**Background**

We build household machines for a large appliance brand, which reviews our supply terms every year. The brand wants a twin-disc window cleaning robot for people who cannot safely reach the outside of their windows. We expect to build 50,000 a year.

**Goals**

- Clean framed, upright panes from 500 mm square, with cloths that are dry or slightly damp. Each disc turns at 60 rpm or more while scrubbing.
- Find the frame and turn back without help.
- When parked on dry glass (friction 0.5), hold at least twice the weight of robot, lead and rope. Allow 0.15 kg for lead and rope. The robot must not slide while it cleans dry glass.
- Stay on the glass for at least 15 minutes after the mains fails. A press on stop must never release it.
- Let the user lift it with one hand, and take the cloths off for washing without tools.
- Start from one lit button, and obey an infrared remote control from either side of the pane.

**Constraints**

- Size: at most 330 x 160 x 95 mm. Mass: at most 1.25 kg without lead and rope.
- Supply: our 24 V, 3.75 A adapter, which stays indoors. Rated power is 72 W. The lead ends in an angled 5.5 x 2.1 mm plug and hangs from the robot's lower end.
- A 4 mm safety rope ties on at the same end. Its anchorage must survive a 600 N jerk.
- Fluff and damp from the cloths must not reach the drives.
- Bearings, connectors and screws are to be catalogue sizes, so that we can change their source between yearly talks.

The designer's answer:

**Holding on to the glass**

1. *Suction through both discs.* At the mass limit, robot, lead and rope weigh 1.4 x 9.81 = 13.7 N. Holding twice that at a friction of 0.5 takes 55 N of pressing force, or 27.5 N a disc. Magnets would need a second half on the far side, matched to each thickness of glass. A disc sealed over 120 mm has 11,300 mm², so I aim for 2,800 Pa, which gives 32 N each.

2. *One fan in the middle.* Two fans would keep a leak at one disc from weakening the other. But a second 108 g motor, with impeller and housing, would take a 1.1 kg robot to about the 1.25 kg limit. The shared leak stays open: the hub valves, not in the model yet, must also shut off a leaking disc.

3. *Pads of 144 mm, 151 mm between centres.* This leaves 7 mm between them and makes the robot 295 mm long. Pads of 160 mm would also fit, but at equal suction the scrubbing torque grows with the cube of the diameter, by 1.37.

**Turning a disc that is sucked down**

4. *Torque.* The cloth is pressed on at a mean radius of about 62.5 mm, so scrubbing takes 32 x 0.5 x 0.0625 = 1.0 N m. With the body level, its weight asks about 0.8 N m of the standing disc's drive.

5. *Worm and spur stage, 36 x 62/13 = 172 : 1.* Three spur stages of 62/13 reach only 108 : 1, so a spur train would need four. A 24 V brushed 385 motor gives 16 mN m. At an estimated 58% efficiency, less 0.07 N m of seal drag, the disc gets 1.5 N m. The current limit allows about 2.3 N m.

6. *Thrust and wear.* At that limit the worm takes about 34 N along its axis. A 623 bearing on its tail carries this, and the motor floats 0.8 mm each way in its cradle, so no thrust reaches it. The worm is brass on a nylon wheel. The 13-tooth pinion is sintered steel on an acetal gear.

7. *No brake.* The worm passes back about 2 mN m of the body's weight. The idle motor's cogging and brush friction should hold this, which has to be measured, and shorting it slows any creep.

**Keeping fluff out of the gears**

8. *A closed air path.* Air goes through cloth, wheel and the gear's hollow 21 mm hub into a duct, then to the fan. Using the gear room as the suction chamber would save the duct, but would draw fluff over the grease. The hollow hub sets the bearing: a 6805, 25 mm in the bore. Felt seals the turning joint and foam seals the lid.

9. *Exhaust as coolant.* Two outlets blow along the drive motors, under hoods with a 2 mm gap. The air leaves by waist slots and an underside grille.

10. *Fan.* Blade tips 61 mm across at 22,000 rpm run at 70 m/s. The 2,800 Pa is 0.47 of density times speed squared, an estimate for nine backward blades.

**When the mains fails**

11. *A 14.8 V, 500 mAh pack feeds the fan and the controller, but not the discs.* The fan is wound for the pack's voltage. Holding 2,000 Pa would take an estimated 17.5 W and last 23 minutes, but the pads would bear only 1.8 times the load. So the fan holds 2,450 Pa, which gives the 55 N needed at the mass limit. At 17.5 x 1.225^1.5 = 23.7 W, nine tenths of 7.4 Wh lasts 17 minutes. This suction takes 20,600 rpm. From a nearly empty pack, at 13.2 V, a winding for 1,500 rpm a volt would reach 19,800 at most; the one for 1,800 reaches 23,800 before load. A short press on the button halts the discs only; a long one switches the robot off, but only while it lies flat, as it never does on an upright pane.

12. *Rope post.* The cord lies in a 6 mm channel round a 12.4 mm post in the tray, and the screwed deck holds the post's top. Even as a cantilever, with the cord 5.5 mm above the floor, it sees 600 x 5.5 / 197 mm³ = 17 MPa, against about 42 for ABS.

**What the user touches**

13. *Waisted shell with finger scoops.* The hand grips about 100 mm across. The shell's lobes stay 4 to 6 mm inside the pads' outline, so cloth meets the frame first.

14. *Snap-on cleaning rings.* Six fingers with sloped catches hold each ring. Pointed teeth between 60 keyways find the wheel's 12 ribs however the ring is pushed on.

15. *Two infrared receivers.* One lies under the tinted panel. The other looks at the glass through an underside plate that is black but clear to infrared.

**Making**

- Shell, tray, deck, duct, fan housing, wheels: moulded ABS, mostly 2 mm walls, 0.8° draft and rounded inside corners.
- Panel, light ring, button, grille plate: moulded PC. Cleaning rings: PP, with a blade in the tool behind each finger. Screw caps: TPE.
- Impeller and shroud: glass-filled nylon, welded, then balanced.
- Output gears: moulded acetal. Pinions: pressed and sintered steel. Worm wheels: nylon moulded over the pinion, then hobbed, because slanted teeth do not leave a straight-pull mould.
- Worms: turned in one chucking, so that bore and thread run true. Motor plates: stamped 1.2 mm galvanised steel. Boards: etched FR4 with reflowed parts and sockets soldered in holes.
- Gasket, battery pads, cushion, hub seals: die-cut foam and felt. Pads: microfibre with an elastic hem.
- Bought: motors, bearings, pins, clips, battery, switch, pressure sensor, JST connectors, jack, screws.

**Wiring**

- No wire crosses a turning joint.
- Inlet, battery and fan each have a plug that fits no other socket.
- The button lead has a loop that lets the shell lift 90 mm before it is unplugged.

**Assembly and service**

1. Press bearings and gear pins into the tray. Add output gears, washers and the duct with its seals.
2. Build each motor with plate, worm, bearing and clip, and drop it in. Slide the compound gear down its pin; it twists into the worm.
3. Fit the side board, screw down the deck with its gasket, and screw the rope's post to it from below.
4. Fit the fan unit, main board, pressure tube and battery, and plug them in.
5. Build the shell with panel, light ring, button, board and jack. Plug in its two leads and screw it on from below.
6. Add caps, grille plate, wheels, and rings with pads.

For repair, take off the cleaning rings, pull the four caps and undo eight screws. The shell then lifts off once its two leads are unplugged.

**Check against the brief**

- Pane of 500 mm: met for size, as the robot is 295 mm long. The cloth touches the glass only out to a radius of 65 mm, which leaves about 7 mm uncleaned along the frame and 37 mm in each corner. This stays open: the cloth's flat must reach further out, or the brand must agree to the margin.
- 60 rpm: met by calculation, about 70 when scrubbing and 64 at rated torque.
- Finding the frame: to be tested. It relies on motor current and a gyroscope.
- Parked hold of twice the weight: 2.6 times at 1.1 kg by calculation on the mains, with the suction to be tested. On the battery, at 2,450 Pa, it is 55 x 0.5 / 12.3 = 2.2 times, and twice at the mass limit, to be tested too.
- No sliding while cleaning: missed by calculation, and the weakest point. The standing pad alone grips with 16 N against 12.3 N of weight, but the 1.0 N m of scrubbing also turns back through it, and would by itself take all its grip. With the body upright it creeps; how far is to be tested. With it level the weight could add 0.8 N m, so the controller turns the scrubbing disc the way that lifts the body, which leaves 1.0 - 0.8 = 0.2 N m. A soaked pad will slip. A valve at each hub must let the scrubbing disc be sucked less than the standing one. At half suction the standing pad then bears 0.5 N m upright and 0.8 - 0.5 = 0.3 N m level, besides the weight. With the upper disc standing, lead and rope can add 1.5 x 0.2 = 0.3 N m to the level case; the split is to be tested and may still cost a stronger fan, within the 11 W left of the 72.
- 15 minutes on battery: 17 by calculation with a new pack, to be tested. Once the pack has lost a ninth of its capacity it falls short, so it needs more capacity or a set date for replacement.
- Stop without release: met. A short press leaves the fan running. A long one would switch it off on the pane, and the pressure sensor might take a bad leak for a lifted robot. So the controller ignores a long press until the gyroscope chip, which also feels gravity, reads 0.8 g square to the pads. On an upright pane it reads none, and the robot would have to lean by 53° to reach that. Tipping the robot off against 32 N a pad then joins the one-hand test.
- One-hand lift: to be tested, since 100 mm is a wide grip for small hands. Cloths off by hand: to be tested, at an estimated 60 N a ring.
- Lit button: met, a single one inside a lit ring. Remote control from both sides: to be tested.
- Size: met, 295 x 144 x 84 mm against 330 x 160 x 95. Mass: met by estimate, about 1.1 kg against 1.25.
- 72 W: met by calculation, at 61 W while cleaning. With all drives at their ratings, or both discs pushing at a frame, the robot would draw 3.6 A, or 86 W. The adapter could supply that, but the controller holds the total to 72 / 24 = 3.0 A by pausing the charger and then slowing the discs, never the fan. When a pad leaks, fan and logic leave 3.0 - 1.85 - 0.1 = 1.05 A for the discs, which ask 0.83 + 0.25 = 1.08 A at 70 rpm, so 60 rpm is to be checked there.
- Plug and lead: met. The 5.5 x 2.1 mm jack takes the angled plug, whose lead points to the lower end. A 4 m extension, not drawn, lets the adapter stay indoors.
- Rope: the 4 mm cord fits. The 600 N jerk is to be tested, once the 2 mm floor round the post and the deck's hold on its top, which the sum leaves out, are worked out.
- Fluff and damp: kept from the gears by the duct, with seal life to be tested. Missed for the motors, which lie in the damp exhaust; this is the price of the cooling. The exhaust needs its own passage past closed motor hoods; how warm the motors then run has to be tested.
- Catalogue sizes: met for bearings (6805, 623), connectors (JST VH, XH, PH) and screws (2.2 and 2.9 mm tapping, M2.5, M3). The motors' knurled shafts are made to order.
- 50,000 a year: moulding, stamping and die-cutting suit it. Machine time for 100,000 each of turned worms and hobbed wheels has to be worked out.

The model that follows has neither the valves at the hubs nor the exhaust's own passage. Both hold up its release.

design.py (build123d, millimetres) builds the pieces and their assembly, and ends with product, the parts list, where each made piece names the folder of its shop programs. Its other words: bodies: what moves as one, the first standing still; joins: how the copies of a body hold; joints: a tree, each at 0 in the pose drawn; holds_by: the pair that keeps a setting, or hand, or load; stops: copies that meet at the end of a range; couples: gears, screws, belts and cables; cables: drawn only; order: each copy with the way it comes from, and how far; show: about six seconds of the product at work; stands: false if it is held, hung or bolted down; mounted: what a wall, door or bench holds; in_place: wound, tied or threaded where it sits; yearly: how many are made in a year; spec: the ratings, loads, sizes and flows of such a product; lead: screwed in along its way; drives: what moves each axis; tools: tool points with their payload. Part 1 of 3:

FILE: design.py
"""Twin-disc window cleaning robot.

Pieces are drawn in the robot's own frame: the origin lies on the glass between the pads, X points to the
ring light and Z away from the glass. ROBOT hangs that frame upright on a window, with its lead down.
"""

import functools
import math

from build123d import *


# ---- Whole robot
CENTRE_HEIGHT = 335  # above the floor
DISC_X = 75.5
WALL = 2
RIB = 1.2
DRAFT, PIN_DRAFT = 0.8, 0.6
WALL_FILLET, RIB_FILLET = 1, 0.6  # inside corners of the mouldings

# ---- Shell
LOBE_R, LOBE_X, WAIST = 68, 73.5, 119
WAIST_R = (LOBE_X**2 + (WAIST / 2) ** 2 - LOBE_R**2) / (2 * LOBE_R - WAIST)
BLEND_X = LOBE_X * WAIST_R / (WAIST_R + LOBE_R)
RIM_Z = 30  # all heights above the glass
# Contours of the dome: per cent of the way in from the rim to the bevel and of the height, on the lobes and in the finger scoops
DOME = [((0, 0), (0, 0)), ((0.1, 2), (0.1, 2)), ((0.4, 6), (0.4, 6)), ((1, 12), (0.8, 12)), ((2, 20), (1.5, 21)), ((4, 30), (3, 32)), ((7, 40), (5.5, 42)),
        ((10, 48), (12, 48)), ((14, 56), (23, 51)), ((19, 64), (33, 55.5)), ((26, 72), (41, 64)), ((33.5, 79), (47.5, 75)), ((42.5, 85), (52, 85)),
        ((50.5, 89), (54.5, 90.5)), ((57, 91.5), (58, 92.5)), ((63.5, 93.5), (64, 94)), ((71.5, 95.5), (72, 95.5)), ((85, 98), (85, 98)), ((100, 100), (100, 100))]
SCOOP_X, SCOOP_FULL, SCOOP_OUT = 4, 46, 88  # a scoop's middle; how far from there it keeps its depth, and where it has run out
SCOOP_PULL = 1.4  # keeps its crease straight where the rim flares; the crease is slightly rounded
BEVEL_END, BEVEL_SIDE, BEVEL_DEEP = 5, 3.3, 3
INLET_X, RECESS_L, RECESS_Z = -103.5, 50, 67.5
RECESS_W = 10.6
JACK_HOLE = 8.2
GUSSET_ANGLES, GUSSET_R = (-42, 0, 42), 58

# ---- Panel, ring light and button
PANEL_X, PANEL_L, PANEL_W, PANEL_T, PANEL_EDGE, SEAM, GLUE = 7.5, 168, 73, 2, 0.6, 0.2, 0.1
PANEL_Z, CROWN_ALONG, CROWN_ACROSS = 83, 900, 500
PANEL_PEGS, PANEL_PEG_D, PANEL_PEG_Z, PANEL_SLOT_L = [(32, 0), (-42, 0)], 2.4, 77, 3.6  # the first peg stands in a hole, the second in a slot
LIGHT_X, LIGHT_D, LIGHT_BORE = 67, 21.5, 16.8
LIGHT_FLANGE_D, LIGHT_FLANGE_Z, LIGHT_SEAT_Z, LIGHT_KEY = 26, 73.5, 75, 2
BUTTON_D, BUTTON_WALL, BUTTON_TAB, BUTTON_TRAVEL = 16.4, 1.4, 3, 0.25
BUTTON_SPAN, GATE_ROOM = 18.6, 0.7  # over the tabs; room at their ends for the gate's mark
CHEEK_H = 1.2  # under the light ring's flange, beside each tab
SWITCH_W, SWITCH_H, PLUNGER_D, PLUNGER_H = 6, 3.5, 3.5, 5  # 6 x 6 x 5 tact switch
CUSHION_D, CUSHION_T, CUSHION_SQUEEZE, STEM_T = 5, 1.5, 0.5, 1  # foam takes up 0.4 of scatter between button and switch
EYE_X, EYE_D = 49, 6  # infrared window under the panel

# ---- Chassis tray
TRAY_INSET, TRAY_Z, TRAY_TOP, TRAY_CHAMFER = 2.3, 17, 33, 1.2
FLOOR_Z = TRAY_Z + WALL
WAIST_WELLS = [(x, y) for x in (-19.5, 19.5) for y in (-47, 47)]
END_WELLS = [(x, y) for x in (-126, 126) for y in (-24.5, 24.5)]  # a driver reaches them past the wheels
WELL_D, WELL_BORE, WAIST_WELL_Z, END_WELL_Z, WELL_SPIGOT = 9, 5.8, 56, 44, 1.5
CAP_D, CAP_H, CAP_BEAD_D = 6.5, 4, 7
VENTS, VENT_PITCH, VENT_W, VENT_Z = 9, 5, 2.6, 21.5  # exhaust slots low on the waist
# Eye for a 4 mm safety rope: a U-shaped channel round a post that floor and deck both hold; a fall pulls 600 N
ROPE_X, ROPE_POST, ROPE_WELL, ROPE_SLOT, ROPE_FOOT, ROPE_ROOF_Z, ROPE_BOSS_TOP = -131, 12.4, 6.4, 6, 1, 26.5, 47
ROPE_CHANNEL = ROPE_POST + 2 * ROPE_SLOT
# Half of the closed gear room; the other half is turned by 180 degrees. The motors lie outside it
MIDDLE_Y, BAY_X, BAY_Y, NOSE_Y, TAIL_Y, ROOM_X = 20, 76.2, 26.4, 55, 48, 111
ROOM = [(48, -MIDDLE_Y), (58, -28), (92, -28), (ROOM_X, -12), (ROOM_X, TAIL_Y - 2.5), (ROOM_X - 2.5, TAIL_Y), (90, TAIL_Y), (83, NOSE_Y), (BAY_X, NOSE_Y), (BAY_X, BAY_Y),
        (58, BAY_Y), (48, MIDDLE_Y)]
ROOM_CORNER, ROOM_WALL = 2, 2
NOTCH_W, NOTCH_Z = 22, 27  # for the motor's boss and screws; the motor plate covers it
TROUGH_Y, TROUGH_TOP = 37, 29  # wall that keeps grease at the worm

# ---- Grille plate
PLATE_L, PLATE_W, PLATE_SEAM = 60, 78.5, 0.5
BEAD_D, BEAD_W, BEAD_H = 56.5, 1.4, 0.5
GRILLE_D, GRILLE_DEEP, GRILLE_BOSS, GRILLE_SLOTS, GRILLE_PITCH, GRILLE_SLOT = 26, 1, 9, 6, 3.4, 2
PLATE_SCREWS = [(x, y) for x in (-25, 25) for y in (-31, 31)]
PLENUM_L, PLENUM_W, PLENUM_Z = 34, 74, 25  # exhaust passage under the duct
WINDOW_L, WINDOW_W, WINDOW_Y = 28, 11, 29.5

# ---- Deck
DECK_Z = 39
DECK_TOP = DECK_Z + WALL
DECK_LAP, LUG_D, LUG_REACH, DECK_PILOT_DEEP = 3, 8.6, 7.4, 9
DECK_LUGS = [(94, 55.5, -90), (118, 16, 180), (84, -35.4, 90), (42, -27.4, 90)]  # x, y, way to the wall
DECK_BOSS = (40, 24.4)  # stands against the wall
SLEEVE_L, SLEEVE_PLAY = 5.5, 0.4  # sleeves over the two bosses beside the worms lead the deck onto the gear pins, which locate it
SHELF_AT, SHELF_L, SHELF_W = (79, -31), 62, 26
HUMP_FROM, HUMP_TO, HUMP_GAP, HUMP_LEAN = 44, 74.2, 2, 1
GRID_PITCH, GRID_L, GRID_W = 16, 50, 40
BARB_AT, BARB_D, BARB_BORE, BARB_TOP = (44.5, 14), 3, 1.2, 48

# ---- Air duct: it takes the air from both hubs to the fan, past gears and motors
DUCT_X, DUCT_R, DUCT_END_R, DUCT_WALL, DUCT_TOP = 48, 18.6, 13.9, 1.6, 37.6
DUCT_SLANT = math.degrees(math.asin((DUCT_R - DUCT_END_R) / (DISC_X - DUCT_X)))
DUCT_PEG_X, DUCT_PEG_D, DUCT_PEG_L = 45, 2.6, 4
GASKET_T, GASKET_IN, GASKET_OUT = 2, -2.4, 0.8

# ---- Disc drive
MODULE, PRESSURE_ANGLE, BACKLASH, SHIFT, ROOT_FILLET = 0.8, 20, 0.1, 0.3, 0.25
GEAR_TEETH, PINION_TEETH, WHEEL_TEETH = 62, 13, 36
WORM_PITCH_D = 6
HELIX = math.degrees(math.asin(MODULE / WORM_PITCH_D))  # the worm's lead angle, and the slant of its wheel's teeth
WHEEL_PITCH_D = MODULE * WHEEL_TEETH / math.cos(math.radians(HELIX))
WORM_LEAD, WHEEL_LEAD = math.pi * WHEEL_PITCH_D / WHEEL_TEETH, math.pi * WHEEL_PITCH_D / math.tan(math.radians(HELIX))
WORM_D, WORM_ROOT_D, WORM_GROOVE = WORM_PITCH_D + 2 * MODULE, WORM_PITCH_D - 2.5 * MODULE, 0.55
WORM_NECK_D, WORM_NECK, WORM_THREAD, WORM_COLLAR, JOURNAL_D, JOURNAL_L = 3.9, 3, 12, 6, 2.99, 6
WORM_L = WORM_NECK + WORM_THREAD + WORM_COLLAR + JOURNAL_L
WORM_X, WORM_BORE, WORM_BORE_L, WORM_CHAMFER = 83, 2.3, 4.8, 0.3  # it is pressed on until the shaft meets the bore's end
TAIL_BORE, TAIL_D, TAIL_W, TAIL_INNER_D, TAIL_OUTER_BORE = 3, 10, 4, 5.2, 5.8  # 623: takes the worm's thrust both ways, 35 N at most
TAIL_X, TAIL_PLAY, TAIL_FIT, TAIL_WINDOW = WORM_X + WORM_L - JOURNAL_L, 0.2, 0.08, 7.4
CLIP_GROOVE_D, CLIP_D, CLIP_T, CLIP_MOUTH, CLIP_GROOVE_W = 2.3, 6, 0.6, 2.1, 0.7  # DIN 6799 2.3
CLIP_AT = WORM_L - JOURNAL_L + TAIL_W  # along the worm
MOTOR_X, MOTOR_Y, MOTOR_Z = 72, 42.5, 33
MOTOR_D, MOTOR_L, MOTOR_BOSS_D, MOTOR_BOSS_L, MOTOR_HOLES = 27.7, 37.8, 10, 2.5, 16  # 385 motor face: boss 10, 2 x M2.5 at 16
MOTOR_SHAFT_D, MOTOR_SHAFT_L, KNURL_D, KNURL_L, TAG_Y, TAG_L = 2.3, 16, 2.35, 6, 9, 3
MOUNT_T, MOUNT_W, MOUNT_CORNER, MOUNT_HOLE = 1.2, 24, 1, 2.7
MOUNT_BORE, MOUNT_FOOT_Z, LEDGE_PITCH = MOTOR_BOSS_D + 0.1, 20.4, 20
CRADLE_X, CRADLE_Y, CRADLE_L, CRADLE_T, CRADLE_TOP, CRADLE_PLAY = 46, 27.5, 29, 1.6, 26, 0.1
MOTOR_FLOAT = 0.8  # each way in its cradle, against 0.27 of play and 0.32 of tolerance at the 623: no thrust reaches the motor
PIN_Y = MOTOR_Y - (WORM_PITCH_D + WHEEL_PITCH_D) / 2
PIN_X = DISC_X + math.sqrt((MODULE * (GEAR_TEETH + PINION_TEETH) / 2) ** 2 - PIN_Y**2)
PIN_D, PIN_L, PIN_Z, PIN_BOSS_D, PIN_SEAT, BUSH_BORE = 3, 26, 15.6, 6.4, 2.98, 3.15
PIN_HOLE = 3.2  # in the deck, with room for the scatter between deck and tray
PINION_Z, WORM_WHEEL_Z, WORM_WHEEL_W, WORM_WHEEL_RIM = 20.1, 30, 6, 1.8
PINION_TOP, PINION_BORE, PINION_CHAMFER, WORM_WHEEL_HUB_D = 32.5, 4.8, 0.3, 16  # the worm wheel's hub is moulded round the ends of the pinion's teeth
GEAR_Z, GEAR_W, GEAR_RIM_D, GEAR_WEB_TOP = 20.6, 8, 42.4, 27.6
BEARING_BORE, BEARING_D, BEARING_W, INNER_RING_D, OUTER_RING_BORE = 25, 37, 7, 28.8, 29.4  # 6805
SEAT_D, SEAT_LIP_BORE, SEAT_LIP_Z = 40.6, 33.5, 15.1
PRESS, SEAT_LEAD, CRUSH_RIBS, CRUSH_D, CRUSH_GAP = 0.09, 0.5, 12, 2, 0.1  # both rings of the 6805 are pressed onto moulded crush ribs
HUB_BORE, HUB_SHOULDER_D, HUB_BOSS_D, HUB_BOSS_TOP, HUB_PIP_D, HUB_PIP_TOP = 21, 28.6, 7, 29, 3.8, 34
SPOKE_T, DOG_W, DOG_H, DOG_TAPER, DOG_TIGHT = 1.6, 5, 3, 8, 0.06
WASHER_D, WASHER_BORE, WASHER_T, HUB_PLAY = 9, 4.3, 0.8, 0.3
SEAL_D, SEAL_BORE, SEAL_T, SEAL_SQUEEZE = 26.5, 21.5, 3, 0.3
DUCT_Z = GEAR_WEB_TOP + SEAL_T - SEAL_SQUEEZE

# ---- Wheel, ring and pad
PAD_D, PAD_H, CLOTH, HEM_D = 144, 14, 4, 110
WHEEL_D, WHEEL_Z, WHEEL_TOP, WHEEL_RIBS, WHEEL_RIB_Z, WHEEL_PAD_D = 105.7, 5.8, 13, 12, 6.2, 11
CUP_D, CUP_BORE, ARM_R, ARM_T, ARM_BLEND, WHEEL_SPOKE_W = 9.6, 6, 20, 2, 1.5, 3.6  # cup round the wheel's screw, and its three arms
GATE_FLAT = 0.3  # on the wheel's rim, keeps the gate's mark off the ring
RING_BORE, RING_WALL, RING_TOP, LEDGE_BORE, LEDGE_T, SOLE_BORE = 106.2, 1.1, 14.8, 97, 1.2, 120
CATCHES, CATCH_ANGLE, CATCH_DEEP, CATCH_SLIT = 6, 7, 0.6, 1.4
FINGER = CATCH_ANGLE + math.degrees(2 * CATCH_SLIT / RING_BORE)  # from slit to slit
KEYWAYS, KEYWAY_W, KEYWAY_TOP, TOOTH_TIP, RIB_POINT = 60, 1.8, 8.5, 10.6, 0.8
STUDS, STUD_R, STUD_D, STUD_H = 24, 62.5, 1.4, 0.8

# ---- Fan
IMPELLER_D, IMPELLER_Z, IMPELLER_T, IMPELLER_HUB_D, IMPELLER_HUB_Z, IMPELLER_HUB_TOP = 63, 50, 1.3, 7, 45, 53.5
BLADES, BLADE_T, BLADE_GROOVE = 9, 1.2, 0.4
BLADE = [(13.5, 0), (22, 36), (30, 58)]  # radius and angle along a backward-curved blade; it turns clockwise
SHROUD_D, SHROUD_Z, SHROUD_T, FAN_EYE_D, FAN_EYE_GAP = 64, 41.8, 1.5, 23, 0.5
HOUSING_D, HOUSING_TOP, HOUSING_ROUND, HOUSING_LUG_Z, COLLAR_TOP = 74, 56.5, 3.5, 50, 64
FAN_LUG_R, FAN_LUG_ANGLE, OUTLET_ANGLE, OUTLET_W, OUTLET_TOP = 41.5, 10, 65, 26, 49
FENCE_Y, FENCE_L = 31, 10
FAN_MOTOR_D, FAN_MOTOR_L, FAN_BOSS_D, FAN_HOLES, FAN_SHAFT_D = 38, 20, 13, 25, 3.17  # motor face: boss 13, 2 x M3 at 25
IMPELLER_BORE = 3.14

# ---- Battery and boards
BATTERY_AT, BATTERY_L, BATTERY_W, BATTERY_H, BATTERY_POST_D = (-66.5, 6), 55, 29, 21.5, 12
POCKET_H, POCKET_PLAY, POCKET_LEAD = 10, 0.7, 0.6  # a wrapped pack varies by 1
FOAM_L, FOAM_W, FOAM_T, FOAM_CORNER, FOAM_SQUEEZE = 40, 20, 4, 2, 1.1  # the two pads can give 4 more; the pack swells by 2.2
BATTERY_Z = DECK_TOP + FOAM_T - FOAM_SQUEEZE
BOARD_T, BOARD_CORNER, BOARD_HOLE = 1.6, 2, 2.4
MAIN_AT, MAIN_L, MAIN_W, MAIN_Z = (79, -11.5), 62, 65, 46
MAIN_SCREWS = [(x, y) for x in (52, 106) for y in (-40, 17)]
KEY_AT, KEY_L, KEY_W, KEY_Z = (66.5, 0), 44, 42, 69.4
KEY_SCREWS = [(LIGHT_X, y) for y in (-17.5, 17.5)]
SIDE_AT, SIDE_L, SIDE_W, SIDE_Z = (0, 39.5), 27.6, 25, 28
SIDE_SCREWS = [(x, 48.5) for x in (-10.5, 10.5)]
SIDE_EYE = (0, 31)  # the receiver under the side board
MAIN_TOP, KEY_TOP, SIDE_TOP = MAIN_Z + BOARD_T, KEY_Z + BOARD_T, SIDE_Z + BOARD_T
SENSOR_AT, SENSOR_W, SENSOR_H, SENSOR_PORT = (63.5, BARB_AT[1]), 7, 4, 5
TUBE_D, TUBE_BORE, TUBE_BEND_Z = 4.5, 2.7, 57
# JST series: pitch, length beyond the pins, width, socket height, mated height, board hole
SERIES = {"VH": (3.96, 3.9, 8.5, 9.4, 16.5, 1.7), "XH": (2.5, 4.9, 5.75, 7, 9.8, 1), "PH": (2, 3.9, 4.5, 6, 8, 0.75)}
SOCKET_WALL, SOCKET_FLOOR, CONTACT_D, CONTACT_TAIL = 0.7, 1.8, 0.6, 3
# Sockets: series, poles, x, y, turn. Supply, battery and fan each have a plug that fits no other socket
MAIN_SOCKETS = {"inlet": ("VH", 2, 54, -30.5, 90), "battery": ("XH", 4, 52.5, 6.5, 90), "fan": ("XH", 3, 52.5, -6.5, 90), "upper motor": ("XH", 2, 73, 16.5, 0),
                "lower motor": ("XH", 2, 52.5, -18, 90), "button": ("PH", 5, 95.5, 17, 0), "side": ("PH", 3, 83, 17, 0)}
KEY_SOCKET = ("PH", 5, 84.5, 0, 90)
SIDE_SOCKET = ("PH", 3, 3.8, 46, 90)

# ---- Lead
PLUG_HEAD_D, PLUG_HEAD_H, PLUG_AXIS, LEAD_D = 8, 9, 4.5, 5
PLUG_BODY = [(0, 7.2), (11, 9.8), (16, 10), (18, 8.4), (25, 8.2)]  # distance from the barrel, diameter
COUPLING_D, COUPLING_L = 11, 34  # joins the adapter's 4 m extension lead
BARREL_D, BARREL_BORE, BARREL_L, JACK_FLANGE = 5.5, 2.1, 9.5, 2  # DC barrel 5.5 x 2.1

# ---- Thread-forming screws: boss, pilot, clearance hole
BOSS_D, PILOT, CLEAR = 6, 2.3, 3.2
SMALL_BOSS_D, SMALL_PILOT, SMALL_DEEP = 4.8, 1.75, 5.6

UP = (Align.CENTER, Align.CENTER, Align.MIN)


# ======== Sketches and features that several pieces use
def level(z):
    return Plane.XY.offset(z)


def polar(r, angle):
    return (r * math.cos(math.radians(angle)), r * math.sin(math.radians(angle)))


def both(spots):
    """The spots of the upper half and, turned half round, those of the lower."""
    return [*spots, *((-x, -y) for x, y in spots)]


def pegs(spots, d, root, tip, mode=Mode.ADD, draft=DRAFT):
    """Drafted bosses or cored holes, d across at the tip and wider toward the root."""
    radii = (d / 2 + abs(tip - root) * math.tan(math.radians(draft)), d / 2)
    with Locations(*[(x, y, min(root, tip)) for x, y in spots]):
        Cone(*(radii if tip > root else radii[::-1]), abs(tip - root), align=UP, mode=mode)


def pilots(spots, mouth, floor):
    """Deep holes for thread-forming screws, which narrow from the mouth."""
    pegs(spots, PILOT - 2 * abs(floor - mouth) * math.tan(math.radians(PIN_DRAFT)), mouth, floor, Mode.SUBTRACT, PIN_DRAFT)


def rounds(spots, d, z0, z1, mode=Mode.ADD):
    """Plain cylinders or holes along Z."""
    with Locations(*[(x, y, z0) for x, y in spots]):
        Cylinder(d / 2, z1 - z0, align=UP, mode=mode)


def inside_corners(builder, z=None):
    """The sharp inside edges of a part, or those of them that lie at the height z."""
    sides = {}
    for face in builder.faces():
        for edge in face.edges():
            if z is None or all(abs((edge @ t).Z - z) < 0.01 for t in (0, 0.5, 1)):
                sides.setdefault(edge, []).append(face.normal_at(edge @ 0.5))
    return ShapeList(edge for edge, normals in sides.items() if normals[0].cross(normals[-1]).dot(edge % 0.5) < -0.3)


def rooted(feature, z, radius):
    """Walls, ribs or bosses, with fillets between them and all round their root on a face at the height z."""
    box = feature.bounding_box()
    with BuildPart(mode=Mode.PRIVATE) as ground:
        with BuildSketch(level(z)):
            with Locations((box.center().X, box.center().Y)):
                Rectangle(box.size.X + 4 * radius, box.size.Y + 4 * radius)
        extrude(amount=math.copysign(WALL, z - box.center().Z))
    with BuildPart(mode=Mode.PRIVATE) as standing:
        add([ground.part, feature])
        fillet(inside_corners(standing), radius)
        add(ground.part, mode=Mode.SUBTRACT)
    return standing.part


CENTRE = [(0, 0)]
DISCS = both([(DISC_X, 0)])
PINS = both([(PIN_X, PIN_Y)])
WELLS = [(WAIST_WELLS, WAIST_WELL_Z), (END_WELLS, END_WELL_Z)]
DECK_SCREWS = both([DECK_BOSS, *((x, y) for x, y, _ in DECK_LUGS)])
SLEEVES = both([DECK_LUGS[0][:2]])
DUCT_PEGS = both([(DUCT_PEG_X, 0)])
ROPE = [(ROPE_X, 0)]
FAN_SCREWS = [polar(FAN_LUG_R, FAN_LUG_ANGLE + 90 * k) for k in range(4)]
HALVES = [Rot(0, 0, 0), Rot(0, 0, 180)]
MOTOR_AXIS = Axis((0, MOTOR_Y, MOTOR_Z), (1, 0, 0))
THROUGH_MOTOR = Plane((0, MOTOR_Y, MOTOR_Z), z_dir=(0, 0, 1)).rotated((-90, 0, 0))


def waisted(inset):
    """The outline of two lobes and a waist."""
    r = LOBE_R - inset
    x = LOBE_X * (WAIST_R + inset) / (WAIST_R + LOBE_R)
    y = math.sqrt(r * r - (LOBE_X - x) ** 2)
    with BuildSketch(mode=Mode.PRIVATE) as plan:
        with BuildLine():
            for s in (1, -1):
                ThreePointArc((s * x, -y), (s * (LOBE_X + r), 0), (s * x, y))
                ThreePointArc((-x, s * y), (0, s * (WAIST / 2 - inset)), (x, s * y))
        make_face()
    return plan.sketch


def room_plan(out):
    """The outline of the gear room, moved outward by out."""
    with BuildSketch(mode=Mode.PRIVATE) as plan:
        Polygon(*both(ROOM), align=None)
        if out:
            offset(amount=out, kind=Kind.INTERSECTION)
        fillet(plan.vertices(), ROOM_CORNER)
    return plan.sketch


def duct_plan(out):
    """The outline of the air duct, moved outward by out."""
    r, end = DUCT_R + out, DUCT_END_R + out
    with BuildSketch(mode=Mode.PRIVATE) as plan:
        with BuildLine():
            nose = CenterArc((DISC_X, 0), end, DUCT_SLANT - 90, 180 - 2 * DUCT_SLANT)
            for s, tip in ((-1, nose @ 0), (1, nose @ 1)):
                bend = CenterArc((DUCT_X, 0), r, s * 90, -s * DUCT_SLANT)
                Line((0, s * r), bend @ 0)
                Line(bend @ 1, tip)
            mirror(about=Plane.YZ)
        make_face()
    return plan.sketch


def rope_plan(width):
    """A U round the rope's post, open toward the lead's end."""
    with BuildSketch(mode=Mode.PRIVATE) as plan:
        with Locations((ROPE_X - ROPE_POST / 2, 0)):
            SlotCenterToCenter(ROPE_POST, width)
    return plan.sketch


def crush_ribs(r, root, tip):
    """Round ribs whose crests lie on the radius r, inside a bore (r < 0) or on a hub, with a lead-in at the tip."""
    with BuildPart(mode=Mode.PRIVATE) as rib:
        rounds(CENTRE, CRUSH_D, min(root, tip), max(root, tip))
        chamfer(circles(rib, CRUSH_D, tip), 2 * SEAT_LEAD, SEAT_LEAD, reference=rib.faces().filter_by(GeomType.CYLINDER)[0])
    with PolarLocations(abs(r - CRUSH_D / 2), CRUSH_RIBS, start_angle=180 / CRUSH_RIBS):
        add(rib.part)


def gear_plan(teeth, shift=0, helix=0):
    """Involute teeth, the first on +X; of a helical wheel, the section square to its axis."""
    slant = math.cos(math.radians(helix))
    angle = math.atan(math.tan(math.radians(PRESSURE_ANGLE)) / slant)
    pitch = MODULE * teeth / 2 / slant
    base, tip, root = pitch * math.cos(angle), pitch + MODULE * (1 + shift), pitch - MODULE * (1.25 - shift)
    involute = lambda a: math.tan(a) - a
    thick = MODULE * (math.pi / 2 / slant + 2 * shift * math.tan(angle)) - BACKLASH
    half = lambda r: math.degrees(thick / 2 / pitch + involute(angle) - involute(math.acos(min(base / r, 1))))
    start = max(base, root)
    flank = [start + (tip - start) * f for f in (0, 0.12, 0.35, 0.65, 1)]
    edges = []
    for k in range(teeth):
        a, step = 360 * k / teeth, 360 / teeth
        for s in (-1, 1):
            edges.append(Edge.make_spline([Vector(polar(r, a + s * half(r))) for r in flank]))
            if start > root:
                edges.append(Edge.make_line(polar(root, a + s * half(start)), polar(start, a + s * half(start))))
        edges.append(Edge.make_three_point_arc(polar(tip, a - half(tip)), polar(tip, a), polar(tip, a + half(tip))))
        edges.append(Edge.make_three_point_arc(polar(root, a + half(start)), polar(root, a + step / 2), polar(root, a + step - half(start))))
    return Face(Wire(edges))


def spur_plan(teeth, shift):
    """Spur teeth with rounded roots."""
    with BuildSketch(mode=Mode.PRIVATE) as plan:
        add(gear_plan(teeth, shift))
        fillet(plan.vertices().group_by(lambda v: round(math.hypot(v.X, v.Y), 2))[0], ROOT_FILLET)
    return plan.sketch


def blade_plan(thick):
    with BuildSketch(mode=Mode.PRIVATE) as blade:
        SlotArc(Edge.make_three_point_arc(*[polar(r, a) for r, a in BLADE]), thick)
    return blade.sketch


# ======== The sculpted skin; inset gives the same form a wall further in
def half_width(x, inset):
    if abs(x) < BLEND_X:
        return WAIST / 2 + WAIST_R - math.sqrt((WAIST_R + inset) ** 2 - x * x)
    return math.sqrt((LOBE_R - inset) ** 2 - (abs(x) - LOBE_X) ** 2)


def crown_z(x, y):
    return PANEL_Z - (x - PANEL_X) ** 2 / (2 * CROWN_ALONG) - y * y / (2 * CROWN_ACROSS)


def oval(middle, reach, radius, side):
    """Points round two half circles and the flanks between them."""
    end = [(reach + radius * math.sin(k * math.pi / 16), -radius * math.cos(k * math.pi / 16)) for k in range(16)]
    half = end + [(x, side(x)) for x in (reach * (1 - 2 * k / 11) for k in range(11))]
    half = half[8:] + [(-x, -y) for x, y in half[:8]]
    return [(middle + x, y) for x, y in half] + [(middle - x, -y) for x, y in half]


def bevel_line(share):
    """Points round the panel: 0 is the foot of the bevel and 1 its crest."""
    r = PANEL_W / 2 + SEAM + share * BEVEL_SIDE
    return oval(PANEL_X, PANEL_L / 2 + SEAM + share * BEVEL_END - r, r, lambda x: r)


def contour(points):
    return Wire([Edge.make_spline([Vector(p) for p in points], periodic=True, parameters=list(range(len(points) + 1)))])


def scoop_depth(x):
    """1 along the waist, fading to 0 on the lobes."""
    fade = (abs(x - SCOOP_X) - SCOOP_FULL) / (SCOOP_OUT - SCOOP_FULL)
    return (1 + math.cos(math.pi * min(max(fade, 0), 1))) / 2


def dome(inset):
    rim, crest = oval(0, LOBE_X, LOBE_R - inset, lambda x: half_width(x, inset)), BEVEL_DEEP - inset
    rows = []
    for lobe, scoop in DOME:
        rows.append([])
        for (a, b), (x, y) in zip(rim, bevel_line(1)):
            depth, flare = scoop_depth(a), abs(b) - WAIST / 2 + 2 * inset
            t, h = ((p + depth * (q - p)) / 100 for p, q in zip(lobe, scoop))
            pull = math.copysign(SCOOP_PULL * depth * t * (1 - t) * flare, b)
            rows[-1].append((a + t * (x - a), b + t * (y - b) - pull, RIM_Z + h * (crown_z(x, y) + crest - RIM_Z)))
    # inside the bevel the contours level out, so that a flat face closes them
    for share in (0, -1, -2, -3, -4, -4.7, -5):
        even = ((1 - share) / 6) ** 2
        rows.append([(x, y, crown_z(x, y) + even * (PANEL_Z - crown_z(x, y)) + crest + (1 - share) / 5) for x, y in bevel_line(share)])
    return Solid.make_loft([contour(row) for row in rows])


@functools.cache
def crown(drop):
    """All that lies under the panel's crowned face, lowered by drop."""
    top, half = PANEL_Z - drop, WAIST / 2
    edge = top - CROWN_ACROSS + math.sqrt(CROWN_ACROSS**2 - half**2)
    arc = Edge.make_three_point_arc((PANEL_X, -half, edge), (PANEL_X, 0, top), (PANEL_X, half, edge))
    sides = Wire.make_polygon([(PANEL_X, half, edge), (PANEL_X, half, RIM_Z), (PANEL_X, -half, RIM_Z), (PANEL_X, -half, edge)], close=False)
    axis = Axis((PANEL_X, 0, PANEL_Z - CROWN_ALONG), (0, 1, 0))
    return Solid.revolve(Face(Wire([arc, *sides.edges()])).rotate(axis, -8), 16, axis)


def panel_pocket(inset):
    foot = inset / 4
    bevel = lambda share: [(x, y, crown_z(x, y) + BEVEL_DEEP * share - inset) for x, y in bevel_line(share)]
    rows = [[(x, y, RECESS_Z) for x, y in bevel_line(foot - 0.1)], bevel(foot), bevel(1.6), [(x, y, PANEL_Z + 12) for x, y in bevel_line(2)]]
    return Solid.make_loft([contour(row) for row in rows], ruled=True).cut(crown(PANEL_T + GLUE + inset))


@functools.cache
def skin(inset):
    with BuildPart(mode=Mode.PRIVATE) as body:
        add(dome(inset))
        add(panel_pocket(inset), mode=Mode.SUBTRACT)
        with BuildSketch(level(RECESS_Z - inset)):
            with Locations((INLET_X - RECESS_L / 2, 0)):
                SlotCenterToCenter(RECESS_L, RECESS_W + 2 * inset)
        extrude(amount=PANEL_Z - RECESS_Z, taper=-1, mode=Mode.SUBTRACT)
    return body.part


# ======== Covers
def make_shell():
    with BuildPart() as inside:
        for spots, z in WELLS:
            pegs(spots, BOSS_D - 0.2, PANEL_Z, z)
            pilots(spots, z, PANEL_Z)
        pegs(KEY_SCREWS, SMALL_BOSS_D, PANEL_Z, KEY_TOP)
        pegs([(LIGHT_X, 0)], LIGHT_FLANGE_D - 1, PANEL_Z, LIGHT_SEAT_Z)
        rounds(KEY_SCREWS, SMALL_PILOT, KEY_Z, KEY_TOP + SMALL_DEEP, Mode.SUBTRACT)
        # hollow posts that hold the battery down
        posts = [(BATTERY_AT[0], BATTERY_AT[1] + y) for y in (-FOAM_L / 4, FOAM_L / 4)]
        foot = BATTERY_Z + BATTERY_H + FOAM_T - FOAM_SQUEEZE
        pegs(posts, BATTERY_POST_D, PANEL_Z, foot)
        pegs(posts, BATTERY_POST_D - 2 * RIB, foot, PANEL_Z, Mode.SUBTRACT)
        # gussets that stand over the tray's wall, but not over the rope's eye
        with BuildSketch(level(RECESS_Z)):
            with Locations(*[half * Pos(LOBE_X, 0) * Rot(0, 0, a) * Pos(GUSSET_R, 0) for half in HALVES for a in GUSSET_ANGLES if a or half is HALVES[0]]):
                Rectangle(LOBE_R - GUSSET_R, RIB + 0.7, align=(Align.MIN, Align.CENTER))
        extrude(amount=TRAY_TOP + 0.3 - RECESS_Z, taper=DRAFT)
    with BuildPart() as hollow:
        add(skin(WALL))
        add(inside.part, mode=Mode.SUBTRACT)
    with BuildPart() as shell:
        add(skin(0))
        add(hollow.part, mode=Mode.SUBTRACT)
        rounds([(INLET_X, 0)], JACK_HOLE, RECESS_Z - 2 * WALL, RECESS_Z + 1, Mode.SUBTRACT)
        pegs([(LIGHT_X, 0)], LIGHT_D + 0.2, LIGHT_SEAT_Z - 1, PANEL_Z, Mode.SUBTRACT)
        rounds([(EYE_X, 0)], EYE_D, KEY_Z, PANEL_Z, Mode.SUBTRACT)
        with BuildSketch(level(KEY_Z)):
            with Locations(PANEL_PEGS[0]):
                Circle(PANEL_PEG_D / 2 + 0.1)
            with Locations(PANEL_PEGS[1]):
                SlotOverall(PANEL_SLOT_L, PANEL_PEG_D + 0.2)
        extrude(amount=PANEL_Z - KEY_Z, mode=Mode.SUBTRACT)
        # keyway for the light ring
        with Locations((LIGHT_X - LIGHT_D / 2, 0, LIGHT_SEAT_Z)):
            Box(3 * LIGHT_KEY, LIGHT_KEY + 0.2, 2.6, mode=Mode.SUBTRACT)
    return shell.part


def make_panel():
    with BuildPart() as panel:
        with BuildSketch(level(KEY_Z)):
            with Locations((PANEL_X, 0)):
                SlotOverall(PANEL_L, PANEL_W)
            with Locations((LIGHT_X, 0)):
                Circle(LIGHT_D / 2 + 0.1, mode=Mode.SUBTRACT)
        extrude(amount=20)
        add(crown(0), mode=Mode.INTERSECT)
        add(crown(PANEL_T), mode=Mode.SUBTRACT)
        chamfer(panel.faces().sort_by(Axis.Z)[-1].outer_wire().edges(), PANEL_EDGE)
        for x, y in PANEL_PEGS:
            pegs([(x, y)], PANEL_PEG_D, crown_z(x, y) - PANEL_T / 2, PANEL_PEG_Z)
    return panel.part


def make_light_ring():
    at, foot = [(LIGHT_X, 0)], KEY_TOP
    with BuildPart() as ring:
        pegs(at, LIGHT_D - 0.1, LIGHT_SEAT_Z, PANEL_Z)
        rounds(at, LIGHT_FLANGE_D, LIGHT_FLANGE_Z, LIGHT_SEAT_Z)
        pegs(at, LIGHT_FLANGE_D - 0.1, LIGHT_FLANGE_Z, foot)
        with Locations((LIGHT_X - LIGHT_D / 2 - 0.5, 0, LIGHT_SEAT_Z)):
            Box(LIGHT_KEY, LIGHT_KEY, 1, align=UP)
        add(crown(0), mode=Mode.INTERSECT)
        pegs(at, LIGHT_FLANGE_D - 2.8, foot, LIGHT_FLANGE_Z, Mode.SUBTRACT)
        pegs(at, LIGHT_BORE - 0.1, LIGHT_FLANGE_Z, PANEL_Z, Mode.SUBTRACT)
        # notches for the button's tabs, between cheeks that guide them over the whole stroke
        with BuildSketch(level(LIGHT_FLANGE_Z)):
            with Locations(*at):
                Rectangle(BUTTON_TAB + 0.4 + 2 * RIB, LIGHT_FLANGE_D - 2)
                Circle(LIGHT_BORE / 2 + 0.2, mode=Mode.SUBTRACT)
        extrude(amount=-CHEEK_H)
        with Locations((LIGHT_X, 0, LIGHT_FLANGE_Z - CHEEK_H)):
            Box(BUTTON_TAB + 0.4, BUTTON_SPAN + 2 * GATE_ROOM, CHEEK_H + RIB, align=UP, mode=Mode.SUBTRACT)
    return ring.part


def make_button():
    at = [(LIGHT_X, 0)]
    with BuildPart() as hollow:
        pegs(at, BUTTON_D - 2 * BUTTON_WALL, LIGHT_FLANGE_Z, PANEL_Z)
        add(crown(PANEL_T), mode=Mode.INTERSECT)
        # a cross-shaped stem carries the cushion
        with Locations((LIGHT_X, 0, KEY_TOP + PLUNGER_H + CUSHION_T - CUSHION_SQUEEZE)), PolarLocations(0, 2, angular_range=180):
            Box(CUSHION_D, STEM_T, PLUNGER_H, align=UP, mode=Mode.SUBTRACT)
    with BuildPart() as button:
        pegs(at, BUTTON_D - 0.1, LIGHT_FLANGE_Z, PANEL_Z)
        with Locations((LIGHT_X, 0, LIGHT_FLANGE_Z)):
            Box(BUTTON_TAB, BUTTON_SPAN, RIB, align=UP)
        add(crown(0), mode=Mode.INTERSECT)
        add(hollow.part, mode=Mode.SUBTRACT)
    return button.part


def make_button_cushion():
    with BuildPart() as cushion:
        rounds(CENTRE, CUSHION_D, 0, CUSHION_T)
    return cushion.part


# ======== Chassis
def make_chassis():
    along_motor = Plane((0, MOTOR_Y, MOTOR_Z), z_dir=(1, 0, 0))
    with BuildPart() as cradle:
        with BuildSketch(level(FLOOR_Z)):
            with Locations(*[(x, CRADLE_Y) for x in (CRADLE_X, MOTOR_X - MOTOR_FLOAT - CRADLE_T / 2)]):
                Rectangle(CRADLE_T, CRADLE_L, align=(Align.CENTER, Align.MIN))
        add(rooted(extrude(amount=CRADLE_TOP - FLOOR_Z, taper=DRAFT, mode=Mode.PRIVATE), FLOOR_Z, RIB_FILLET))
        with BuildSketch(along_motor):
            Circle(MOTOR_D / 2 + CRADLE_PLAY)
        extrude(amount=MOTOR_X, mode=Mode.SUBTRACT)
        # two ledges carry the motor plate over the fillets of its slot
        with BuildSketch(level(FLOOR_Z)):
            with Locations((MOTOR_X + MOUNT_T / 2, MOTOR_Y)), GridLocations(0, LEDGE_PITCH, 1, 2):
                Rectangle(MOUNT_T + 2 * MOTOR_FLOAT + CRADLE_T, CRADLE_T)
        extrude(amount=MOUNT_FOOT_Z - FLOOR_Z, taper=DRAFT)

    # The worm's bearing drops between two lips, which touch its outer ring only, and rests on a rib
    with BuildPart() as pocket:
        top, front, back, forward = MOTOR_Z + 2, TAIL_X - TAIL_PLAY - CRADLE_T, ROOM_X + 0.5, (Align.MIN, Align.CENTER)
        near, far = MOTOR_Y - TAIL_D / 2 - CRADLE_T, TAIL_Y + 1
        with BuildSketch(level(FLOOR_Z)):
            Polygon((front, near + WALL), (front + WALL, near), (back, near), (back, far - 2.5), (back - 2.5, far), (front, far), align=None)
        add(rooted(extrude(amount=top - FLOOR_Z, taper=DRAFT, mode=Mode.PRIVATE), FLOOR_Z, RIB_FILLET))
        for x, length, width, floor in ((TAIL_X - TAIL_PLAY, TAIL_W + 2 * TAIL_PLAY, TAIL_D + TAIL_FIT, FLOOR_Z), (TAIL_X + 1, 2 * TAIL_W, TAIL_WINDOW, FLOOR_Z),
                                        (front - 1, TAIL_W, TAIL_WINDOW, MOTOR_Z - TAIL_WINDOW / 2)):
            with BuildSketch(level(top)):
                with Locations((x, MOTOR_Y)):
                    Rectangle(length, width, align=forward)
            extrude(amount=floor - top, taper=DRAFT, mode=Mode.SUBTRACT)
        with BuildSketch(level(FLOOR_Z)):
            with Locations((front + 0.5, MOTOR_Y)):
                Rectangle(ROOM_X - front, CRADLE_T, align=forward)
        extrude(amount=MOTOR_Z - TAIL_D / 2 - FLOOR_Z, taper=DRAFT)
        with BuildSketch(level(FLOOR_Z)):
            with Locations((BAY_X - 0.5, TROUGH_Y)):
                Rectangle(front + WALL - BAY_X, CRADLE_T, align=forward)
        add(rooted(extrude(amount=TROUGH_TOP - FLOOR_Z, taper=DRAFT, mode=Mode.PRIVATE), FLOOR_Z, RIB_FILLET))

    # Seat of the 6805 bearing. Its lip holds the outer ring one way, and the deck, through the hub, the other
    with BuildPart() as seat:
        r, top = BEARING_D / 2 + CRUSH_GAP, TRAY_Z + BEARING_W
        with BuildSketch(Plane.XZ):
            Polygon((0, SEAT_LIP_Z), (SEAT_LIP_BORE / 2 + 0.1, SEAT_LIP_Z), (SEAT_LIP_BORE / 2, TRAY_Z), (r, TRAY_Z), (r + 0.1, top - SEAT_LEAD), (r + SEAT_LEAD, top), (0, top), align=None)
        revolve(axis=Axis.Z)
    with BuildPart() as grip:
        crush_ribs((PRESS - BEARING_D) / 2, TRAY_Z, TRAY_Z + BEARING_W - SEAT_LEAD)
        rounds(CENTRE, SEAT_D - 1, TRAY_Z, TRAY_Z + BEARING_W, Mode.INTERSECT)

    with BuildPart() as guide:
        with BuildSketch(level(FLOOR_Z)):
            add(rope_plan(ROPE_CHANNEL + 2 * WALL + 0.5))
            add(waisted(TRAY_INSET + RIB), mode=Mode.INTERSECT)
        extrude(amount=DECK_Z - FLOOR_Z, taper=DRAFT)
        with BuildSketch(level(FLOOR_Z)):
            with Locations((ROPE_X, 0)):
                Rectangle(-ROPE_X - ROOM_X - 1, CRADLE_T, align=(Align.MIN, Align.CENTER))
        extrude(amount=TRAY_TOP - FLOOR_Z, taper=DRAFT)

    with BuildPart() as channel:
        with BuildSketch(level(DECK_Z)):
            add(rope_plan(ROPE_CHANNEL + 0.5))
        extrude(amount=FLOOR_Z - DECK_Z, taper=DRAFT)
        fillet(channel.faces().sort_by(Axis.Z)[0].edges(), WALL_FILLET)

    # A boss for the deck, tied to the room's wall by a rib
    with BuildPart() as lug:
        pegs(CENTRE, BOSS_D, FLOOR_Z, DECK_Z)
        with BuildSketch(level(FLOOR_Z)):
            Rectangle(LUG_REACH - 0.9, RIB + 0.3, align=(Align.MAX, Align.CENTER))
        extrude(amount=TRAY_TOP - FLOOR_Z, taper=DRAFT)
    # Wells for the shell's screws, and the other bosses
    with BuildPart() as bosses:
        for spots, z in WELLS:
            pegs(spots, WELL_D, FLOOR_Z, z + WELL_SPIGOT)
        pegs(both([DECK_BOSS]), BOSS_D, FLOOR_Z, DECK_Z)
        pegs(SIDE_SCREWS, SMALL_BOSS_D, FLOOR_Z, SIDE_Z)
        rounds(PINS, PIN_BOSS_D, FLOOR_Z, PINION_Z - 0.1)

    with BuildPart() as plenum:
        with BuildSketch(level(FLOOR_Z)):
            RectangleRounded(PLENUM_L, PLENUM_W, 2)
        extrude(amount=PLENUM_Z - FLOOR_Z, taper=DRAFT)
        fillet(plenum.faces().sort_by(Axis.Z)[-1].edges(), WALL_FILLET)

    with BuildPart() as tray:
        with BuildSketch(level(TRAY_Z)):
            add(waisted(TRAY_INSET))
        extrude(amount=TRAY_TOP - TRAY_Z, taper=DRAFT)
        chamfer(tray.faces().sort_by(Axis.Z)[0].edges(), TRAY_CHAMFER)
        with BuildSketch(level(TRAY_TOP)):
            add(waisted(TRAY_INSET + WALL))
        extrude(amount=FLOOR_Z - TRAY_TOP, taper=DRAFT, mode=Mode.SUBTRACT)
        # wall of the gear room
        with BuildSketch(level(FLOOR_Z)):
            add(room_plan(ROOM_WALL))
        extrude(amount=DECK_Z - FLOOR_Z, taper=DRAFT)
        with BuildSketch(level(DECK_Z)):
            add(room_plan(0))
        extrude(amount=FLOOR_Z - DECK_Z, taper=DRAFT, mode=Mode.SUBTRACT)
        # cross walls and posts that carry the air duct
        with BuildSketch(level(FLOOR_Z)):
            with Locations(*DUCT_PEGS):
                Rectangle(CRADLE_T, 2 * MIDDLE_Y + ROOM_WALL)
        extrude(amount=DUCT_Z - FLOOR_Z, taper=DRAFT)
        pegs(DUCT_PEGS, BOSS_D - 0.6, FLOOR_Z, DUCT_Z)
        # raised floor over the grille plate and the exhaust passage
        with BuildSketch(level(FLOOR_Z)):
            RectangleRounded(PLATE_L + 2.5 * WALL, PLATE_W + 4 * WALL, 4)
        extrude(amount=WALL)
        with BuildSketch(level(FLOOR_Z)):
            RectangleRounded(PLENUM_L + 2 * WALL, PLENUM_W + 2 * WALL, 4)
        extrude(amount=PLENUM_Z + WALL - FLOOR_Z, taper=DRAFT)
        pegs(PLATE_SCREWS, SMALL_BOSS_D, FLOOR_Z, FLOOR_Z + SMALL_DEEP + 1.2)
        pegs(DISCS, SEAT_D - 0.1, FLOOR_Z, TRAY_Z + BEARING_W)
        pegs(DISCS, SEAT_D - 0.1, TRAY_Z, SEAT_LIP_Z)
        rounds(PINS, PIN_BOSS_D, PIN_Z - 1.4, TRAY_Z)
        fillet(inside_corners(tray), WALL_FILLET)
        # a notch in the room's wall at each motor
        with BuildSketch(level(DECK_Z)):
            with Locations(*both([(BAY_X - ROOM_WALL / 2, MOTOR_Y)])):
                Rectangle(2 * ROOM_WALL, NOTCH_W)
        extrude(amount=NOTCH_Z - DECK_Z, taper=DRAFT, mode=Mode.SUBTRACT)
        # exhaust slots
        with BuildSketch(level(TRAY_TOP)):
            with GridLocations(VENT_PITCH, WAIST - 2 * TRAY_INSET - WALL, VENTS, 2):
                Rectangle(VENT_W, 3 * WALL)
        extrude(amount=VENT_Z - TRAY_TOP, taper=DRAFT, mode=Mode.SUBTRACT)
        # rope eye: a cord pushed in beside the post follows the wall and comes out on its other side
        add(rooted(guide.part, FLOOR_Z, RIB_FILLET))
        add(channel.part, mode=Mode.SUBTRACT)
        pegs(ROPE, ROPE_POST, FLOOR_Z, DECK_Z)
        fillet(tray.edges().filter_by(GeomType.CIRCLE).filter_by(lambda e: (e.arc_center - Vector(ROPE_X, 0, FLOOR_Z)).length < 0.01).sort_by(SortBy.RADIUS)[0], ROPE_FOOT)
        with Locations(*HALVES):
            add(cradle.part)
            add(pocket.part)
        with Locations(*[half * Pos(x, y) * Rot(0, 0, way + 180) for half in HALVES for x, y, way in DECK_LUGS]):
            add(rooted(lug.part, FLOOR_Z, RIB_FILLET))
        add(rooted(bosses.part, FLOOR_Z, RIB_FILLET))
        # pocket, passage and windows from below
        with BuildSketch(level(TRAY_Z)):
            RectangleRounded(PLATE_L + PLATE_SEAM, PLATE_W + 2 * PLATE_SEAM, 3)
        extrude(amount=WALL, mode=Mode.SUBTRACT)
        add(plenum.part, mode=Mode.SUBTRACT)
        with BuildSketch(level(PLENUM_Z)):
            with GridLocations(0, 2 * WINDOW_Y, 1, 2):
                RectangleRounded(WINDOW_L, WINDOW_W, 2)
        extrude(amount=WALL, mode=Mode.SUBTRACT)
        # holes and seats
        pilots(DECK_SCREWS, DECK_Z, DECK_Z - DECK_PILOT_DEEP)
        pegs(DECK_SCREWS, BOSS_D - 2 * RIB, TRAY_Z, DECK_Z - DECK_PILOT_DEEP - WALL, Mode.SUBTRACT)
        rounds(SIDE_SCREWS, SMALL_PILOT, SIDE_Z - SMALL_DEEP, SIDE_Z, Mode.SUBTRACT)
        rounds(PLATE_SCREWS, SMALL_PILOT, FLOOR_Z, FLOOR_Z + SMALL_DEEP, Mode.SUBTRACT)
        for spots, z in WELLS:
            pegs(spots, WELL_BORE, TRAY_Z, z - WALL, Mode.SUBTRACT, PIN_DRAFT)
            rounds(spots, CLEAR, z - WALL, z, Mode.SUBTRACT)
            rounds(spots, BOSS_D + 0.1, z, z + WELL_SPIGOT, Mode.SUBTRACT)
            chamfer(circles(tray, BOSS_D + 0.1, z + WELL_SPIGOT), 0.4)
        pegs(ROPE, ROPE_WELL, TRAY_Z, DECK_Z - WELL_SPIGOT - WALL, Mode.SUBTRACT)
        rounds(ROPE, CLEAR, FLOOR_Z, DECK_Z, Mode.SUBTRACT)
        rounds(ROPE, BOSS_D + SLEEVE_PLAY, DECK_Z - WELL_SPIGOT, DECK_Z, Mode.SUBTRACT)
        chamfer(circles(tray, BOSS_D + SLEEVE_PLAY, DECK_Z), 0.4)
        pegs(DUCT_PEGS, DUCT_PEG_D + 0.1, DUCT_Z, FLOOR_Z + WALL, Mode.SUBTRACT, PIN_DRAFT)
        rounds(PINS, PIN_SEAT, PIN_Z, PINION_Z, Mode.SUBTRACT)
        chamfer(circles(tray, PIN_SEAT, PINION_Z - 0.1), 0.3)
        with Locations(*DISCS):
            add(seat.part, mode=Mode.SUBTRACT)
            add(grip.part)
    return tray.part


def circles(builder, d, z):
    """The round edges of diameter d at height z."""
    return builder.edges().filter_by(GeomType.CIRCLE).filter_by(lambda e: abs(2 * e.radius - d) < 0.01 and abs(e.arc_center.Z - z) < 0.01)

def make_grille_plate():
    """Dyed black but clear to infrared: the receiver behind it sees the remote control through the pane."""
    with BuildPart() as plate:
        with BuildSketch(level(TRAY_Z)):
            RectangleRounded(PLATE_L, PLATE_W, 3)
            with Locations(*PLATE_SCREWS):
                Circle(BOARD_HOLE / 2, mode=Mode.SUBTRACT)
        extrude(amount=WALL)
        with BuildSketch(Plane.XZ):
            with Locations(((BEAD_D - BEAD_W) / 2, TRAY_Z)):
                Trapezoid(BEAD_W, BEAD_H, 60, rotation=180, align=(Align.CENTER, Align.MIN))
        revolve(axis=Axis.Z)
        rounds(CENTRE, GRILLE_D + 2 * WALL, FLOOR_Z, FLOOR_Z + GRILLE_DEEP)
        with Locations((0, 0, TRAY_Z)):
            Cone(GRILLE_D / 2, GRILLE_D / 2 - GRILLE_DEEP, GRILLE_DEEP, align=UP, mode=Mode.SUBTRACT)
        with BuildSketch(level(TRAY_Z)):
            with GridLocations(GRILLE_PITCH, 0, GRILLE_SLOTS, 1):
                Rectangle(GRILLE_SLOT, GRILLE_D)
            Circle(GRILLE_D / 2 - 1.5 * GRILLE_DEEP, mode=Mode.INTERSECT)
        extrude(amount=WALL + GRILLE_DEEP, mode=Mode.SUBTRACT)
        rounds(CENTRE, GRILLE_BOSS, TRAY_Z, FLOOR_Z + GRILLE_DEEP)
        rounds(CENTRE, GRILLE_BOSS - 3, FLOOR_Z, FLOOR_Z + GRILLE_DEEP, Mode.SUBTRACT)
    return plate.part


def make_screw_cap():
    with BuildPart() as cap:
        r, mid = CAP_D / 2, CAP_H / 2
        with BuildSketch(Plane.XZ):
            Polygon((0, 0), (r - 0.05, 0), (r, mid - 0.7), (CAP_BEAD_D / 2, mid), (r, mid + 0.7), (r - 0.3, CAP_H), (0, CAP_H), align=None)
        revolve(axis=Axis.Z)
        pegs(CENTRE, CAP_D - 2.5 * RIB, CAP_H, 1.5, Mode.SUBTRACT)
    return cap.part


def motor_hump():
    """The outside of a motor's hood."""
    top = MOTOR_D / 2 + HUMP_GAP + WALL
    with BuildPart(mode=Mode.PRIVATE) as hump:
        with BuildSketch(THROUGH_MOTOR):
            Polygon((HUMP_FROM, 0), (HUMP_TO + WALL + HUMP_LEAN, 0), (HUMP_TO + WALL, top), (HUMP_FROM + HUMP_LEAN, top), align=None)
        revolve(axis=MOTOR_AXIS)
        split(bisect_by=level(DECK_Z + WALL / 2))
    return hump.part


def make_deck():
    top = MOTOR_D / 2 + HUMP_GAP
    # The hood over each motor is open toward the fan's outlet: the exhaust runs along the can and down to the slots in the waist
    with BuildPart() as bay:
        with BuildSketch(THROUGH_MOTOR) as section:
            Polygon((HUMP_FROM - 1, 0), (HUMP_TO + HUMP_LEAN, 0), (HUMP_TO, top), (HUMP_FROM - 1, top), align=None)
            # ribs that keep the motor in its cradle
            with Locations((MOTOR_X - 4, MOTOR_D / 2 + CRADLE_PLAY)):
                Trapezoid(CRADLE_T, WALL, 94, align=(Align.CENTER, Align.MIN), mode=Mode.SUBTRACT)
            *_, rib_front, rib_back, corner = section.vertices().group_by(Axis.Y)[-1].sort_by(Axis.X)
            fillet([rib_front, rib_back], RIB_FILLET)
            fillet(section.vertices().sort_by_distance(corner)[0], WALL_FILLET)
        revolve(axis=MOTOR_AXIS)
        with Locations((HUMP_FROM + WALL, MOTOR_Y, MOTOR_Z + MOTOR_D / 2 + CRADLE_PLAY)):
            Box(MOTOR_X - 4 - HUMP_FROM - WALL, RIB, 2 * WALL, align=(Align.MIN, Align.CENTER, Align.MIN), mode=Mode.SUBTRACT)

    with BuildPart() as deck:
        with BuildSketch(level(DECK_Z)):
            # tongue that closes the rope's eye and holds the top of its post
            with Locations((-ROOM_X - ROPE_CHANNEL / 2, 0)):
                Rectangle(ROPE_CHANNEL + 2 * WALL, ROPE_CHANNEL + 2 * WALL)
            add(waisted(TRAY_INSET + WALL), mode=Mode.INTERSECT)
            add(room_plan(DECK_LAP))
            Circle(HOUSING_D / 2 + 2)
            with Locations(*both([SHELF_AT])):
                RectangleRounded(SHELF_L, SHELF_W, 4)
            with Locations(*[half * Pos(HUMP_FROM, MOTOR_Y + top + RIB) for half in HALVES]):
                Rectangle(BAY_X + WALL - HUMP_FROM, 2 * (top + WALL) + 2, align=(Align.MIN, Align.MAX))
            with Locations(*[half * Pos(x, y) * Rot(0, 0, way) * Pos(LUG_REACH / 2, 0) for half in HALVES for x, y, way in DECK_LUGS]):
                SlotCenterToCenter(LUG_REACH, LUG_D + 0.4)
            with Locations(*FAN_SCREWS, *MAIN_SCREWS, *both([DECK_BOSS])):
                Circle(LUG_D / 2 - 0.5)
        extrude(amount=WALL)
        # stiffening grid under the main board
        with BuildSketch(level(DECK_TOP)):
            with Locations((DISC_X, 0)):
                with GridLocations(GRID_PITCH, 0, 3, 1):
                    Rectangle(RIB, GRID_W)
                with GridLocations(0, GRID_PITCH - 4, 1, 3):
                    Rectangle(GRID_L, RIB)
        extrude(amount=RIB)
        # battery pocket
        with BuildSketch(level(DECK_TOP)):
            with Locations(BATTERY_AT):
                with GridLocations(BATTERY_W + CRADLE_T + 2 * POCKET_PLAY, 0, 2, 1):
                    Rectangle(CRADLE_T, FOAM_L - 4)
                with GridLocations(0, BATTERY_L + CRADLE_T + 2 * POCKET_PLAY, 1, 2):
                    Rectangle(FOAM_W, CRADLE_T)
        extrude(amount=POCKET_H, taper=DRAFT)
        with BuildSketch(level(DECK_TOP + POCKET_H)):
            with Locations(BATTERY_AT):
                Rectangle(BATTERY_W + 2 * (POCKET_PLAY + POCKET_LEAD), BATTERY_L + 2 * (POCKET_PLAY + POCKET_LEAD))
        extrude(amount=-WALL, taper=20, mode=Mode.SUBTRACT)
        # spigot for the fan housing
        with BuildSketch(level(DECK_TOP)):
            Circle(HOUSING_D / 2 - WALL - 0.3)
            Circle(HOUSING_D / 2 - WALL - 0.3 - RIB, mode=Mode.SUBTRACT)
        extrude(amount=RIB)
        pegs(FAN_SCREWS, BOSS_D, DECK_TOP, HOUSING_LUG_Z)
        pegs(MAIN_SCREWS, SMALL_BOSS_D, DECK_TOP, MAIN_Z)
        pegs([BARB_AT], BARB_D, DECK_TOP, BARB_TOP)
        pegs(ROPE, BOSS_D, DECK_TOP, ROPE_BOSS_TOP)
        rounds(PINS, PIN_BOSS_D - 0.4, DECK_TOP, PIN_Z + PIN_L + 1.6)
        fillet(inside_corners(deck, DECK_TOP), RIB_FILLET)
        with Locations(*HALVES):
            add(motor_hump())
            add(bay.part, mode=Mode.SUBTRACT)
        fillet(inside_corners(deck, DECK_TOP).filter_by(lambda e: e.length > 2 * WALL), WALL_FILLET)
        # below: a rib that keeps the rope down at the post's foot, and sockets for the hubs and gear pins
        with BuildSketch(level(DECK_Z)):
            add(rope_plan(ROPE_POST + ROPE_SLOT + CRADLE_T))
            add(rope_plan(ROPE_POST + ROPE_SLOT - CRADLE_T), mode=Mode.SUBTRACT)
            add(waisted(TRAY_INSET + WALL + 0.8), mode=Mode.INTERSECT)
        extrude(amount=ROPE_ROOF_Z - DECK_Z, taper=DRAFT)
        pegs(DISCS, WASHER_D - 1, DECK_Z, HUB_BOSS_TOP + WASHER_T + HUB_PLAY)
        pegs(PINS, PIN_BOSS_D - 0.4, DECK_Z, WORM_WHEEL_Z + WORM_WHEEL_W + 0.3)
        fillet(inside_corners(deck, DECK_Z), RIB_FILLET)
        # below: the spigot in the rope's post, the sleeves, and pads over the worms' bearings
        rounds(ROPE, BOSS_D, DECK_Z - WELL_SPIGOT, DECK_Z)
        pegs(SLEEVES, LUG_D, DECK_Z, DECK_Z - SLEEVE_L)
        rounds(both([(TAIL_X + TAIL_W / 2, MOTOR_Y)]), TAIL_W - 1, MOTOR_Z + TAIL_D / 2 + 0.05, DECK_Z)
        pegs(SLEEVES, BOSS_D + SLEEVE_PLAY, DECK_Z - SLEEVE_L, DECK_Z, Mode.SUBTRACT)
        pegs(DISCS, HUB_PIP_D + 0.4, HUB_BOSS_TOP, DECK_Z, Mode.SUBTRACT)
        rounds(PINS, PIN_HOLE, WORM_WHEEL_Z, PIN_Z + PIN_L + 0.2, Mode.SUBTRACT)
        rounds(CENTRE, FAN_EYE_D + 2 * (RIB + FAN_EYE_GAP), DECK_Z, DECK_TOP, Mode.SUBTRACT)
        rounds(DECK_SCREWS, CLEAR, DECK_Z, DECK_TOP, Mode.SUBTRACT)
        pilots(FAN_SCREWS, HOUSING_LUG_Z, DECK_TOP)
        pilots(ROPE, DECK_Z - WELL_SPIGOT, ROPE_BOSS_TOP - RIB)
        rounds(MAIN_SCREWS, SMALL_PILOT, MAIN_Z - SMALL_DEEP, MAIN_Z, Mode.SUBTRACT)
        rounds([BARB_AT], BARB_BORE, DECK_Z, BARB_TOP, Mode.SUBTRACT)
        chamfer(circles(deck, PIN_HOLE, WORM_WHEEL_Z + WORM_WHEEL_W + 0.3), 0.5)
        for z, lead_in in ((DECK_Z - SLEEVE_L, 0.5), (HUB_BOSS_TOP + WASHER_T + HUB_PLAY, 0.3)):
            chamfer([edge for face in deck.faces().filter_by(Plane.XY).filter_by_position(Axis.Z, z - 0.01, z + 0.01) for wire in face.inner_wires() for edge in wire.edges()], lead_in)
    return deck.part


def make_air_duct():
    """A trough under the deck, which is its lid."""
    with BuildPart() as duct:
        with BuildSketch(level(DUCT_TOP)):
            add(duct_plan(0))
        extrude(amount=DUCT_Z - DUCT_TOP, taper=DRAFT)
        with BuildSketch(level(DUCT_TOP)):
            add(duct_plan(-DUCT_WALL))
        extrude(amount=DUCT_Z + DUCT_WALL - DUCT_TOP, taper=DRAFT, mode=Mode.SUBTRACT)
        fillet(inside_corners(duct), DUCT_WALL / 2)
        rounds(DISCS, SEAL_BORE, DUCT_Z, DUCT_TOP, Mode.SUBTRACT)
        pegs(DUCT_PEGS, DUCT_PEG_D, DUCT_Z, DUCT_Z - DUCT_PEG_L)
        chamfer(circles(duct, DUCT_PEG_D, DUCT_Z - DUCT_PEG_L), 0.5)
    return duct.part


def make_deck_gasket():
    with BuildPart() as gasket:
        with BuildSketch():
            add(duct_plan(GASKET_OUT))
            add(duct_plan(GASKET_IN), mode=Mode.SUBTRACT)
        extrude(amount=GASKET_T)
    return gasket.part


def make_battery_pad():
    with BuildPart() as pad:
        with BuildSketch():
            RectangleRounded(FOAM_W, FOAM_L, FOAM_CORNER)
        extrude(amount=FOAM_T)
    return pad.part
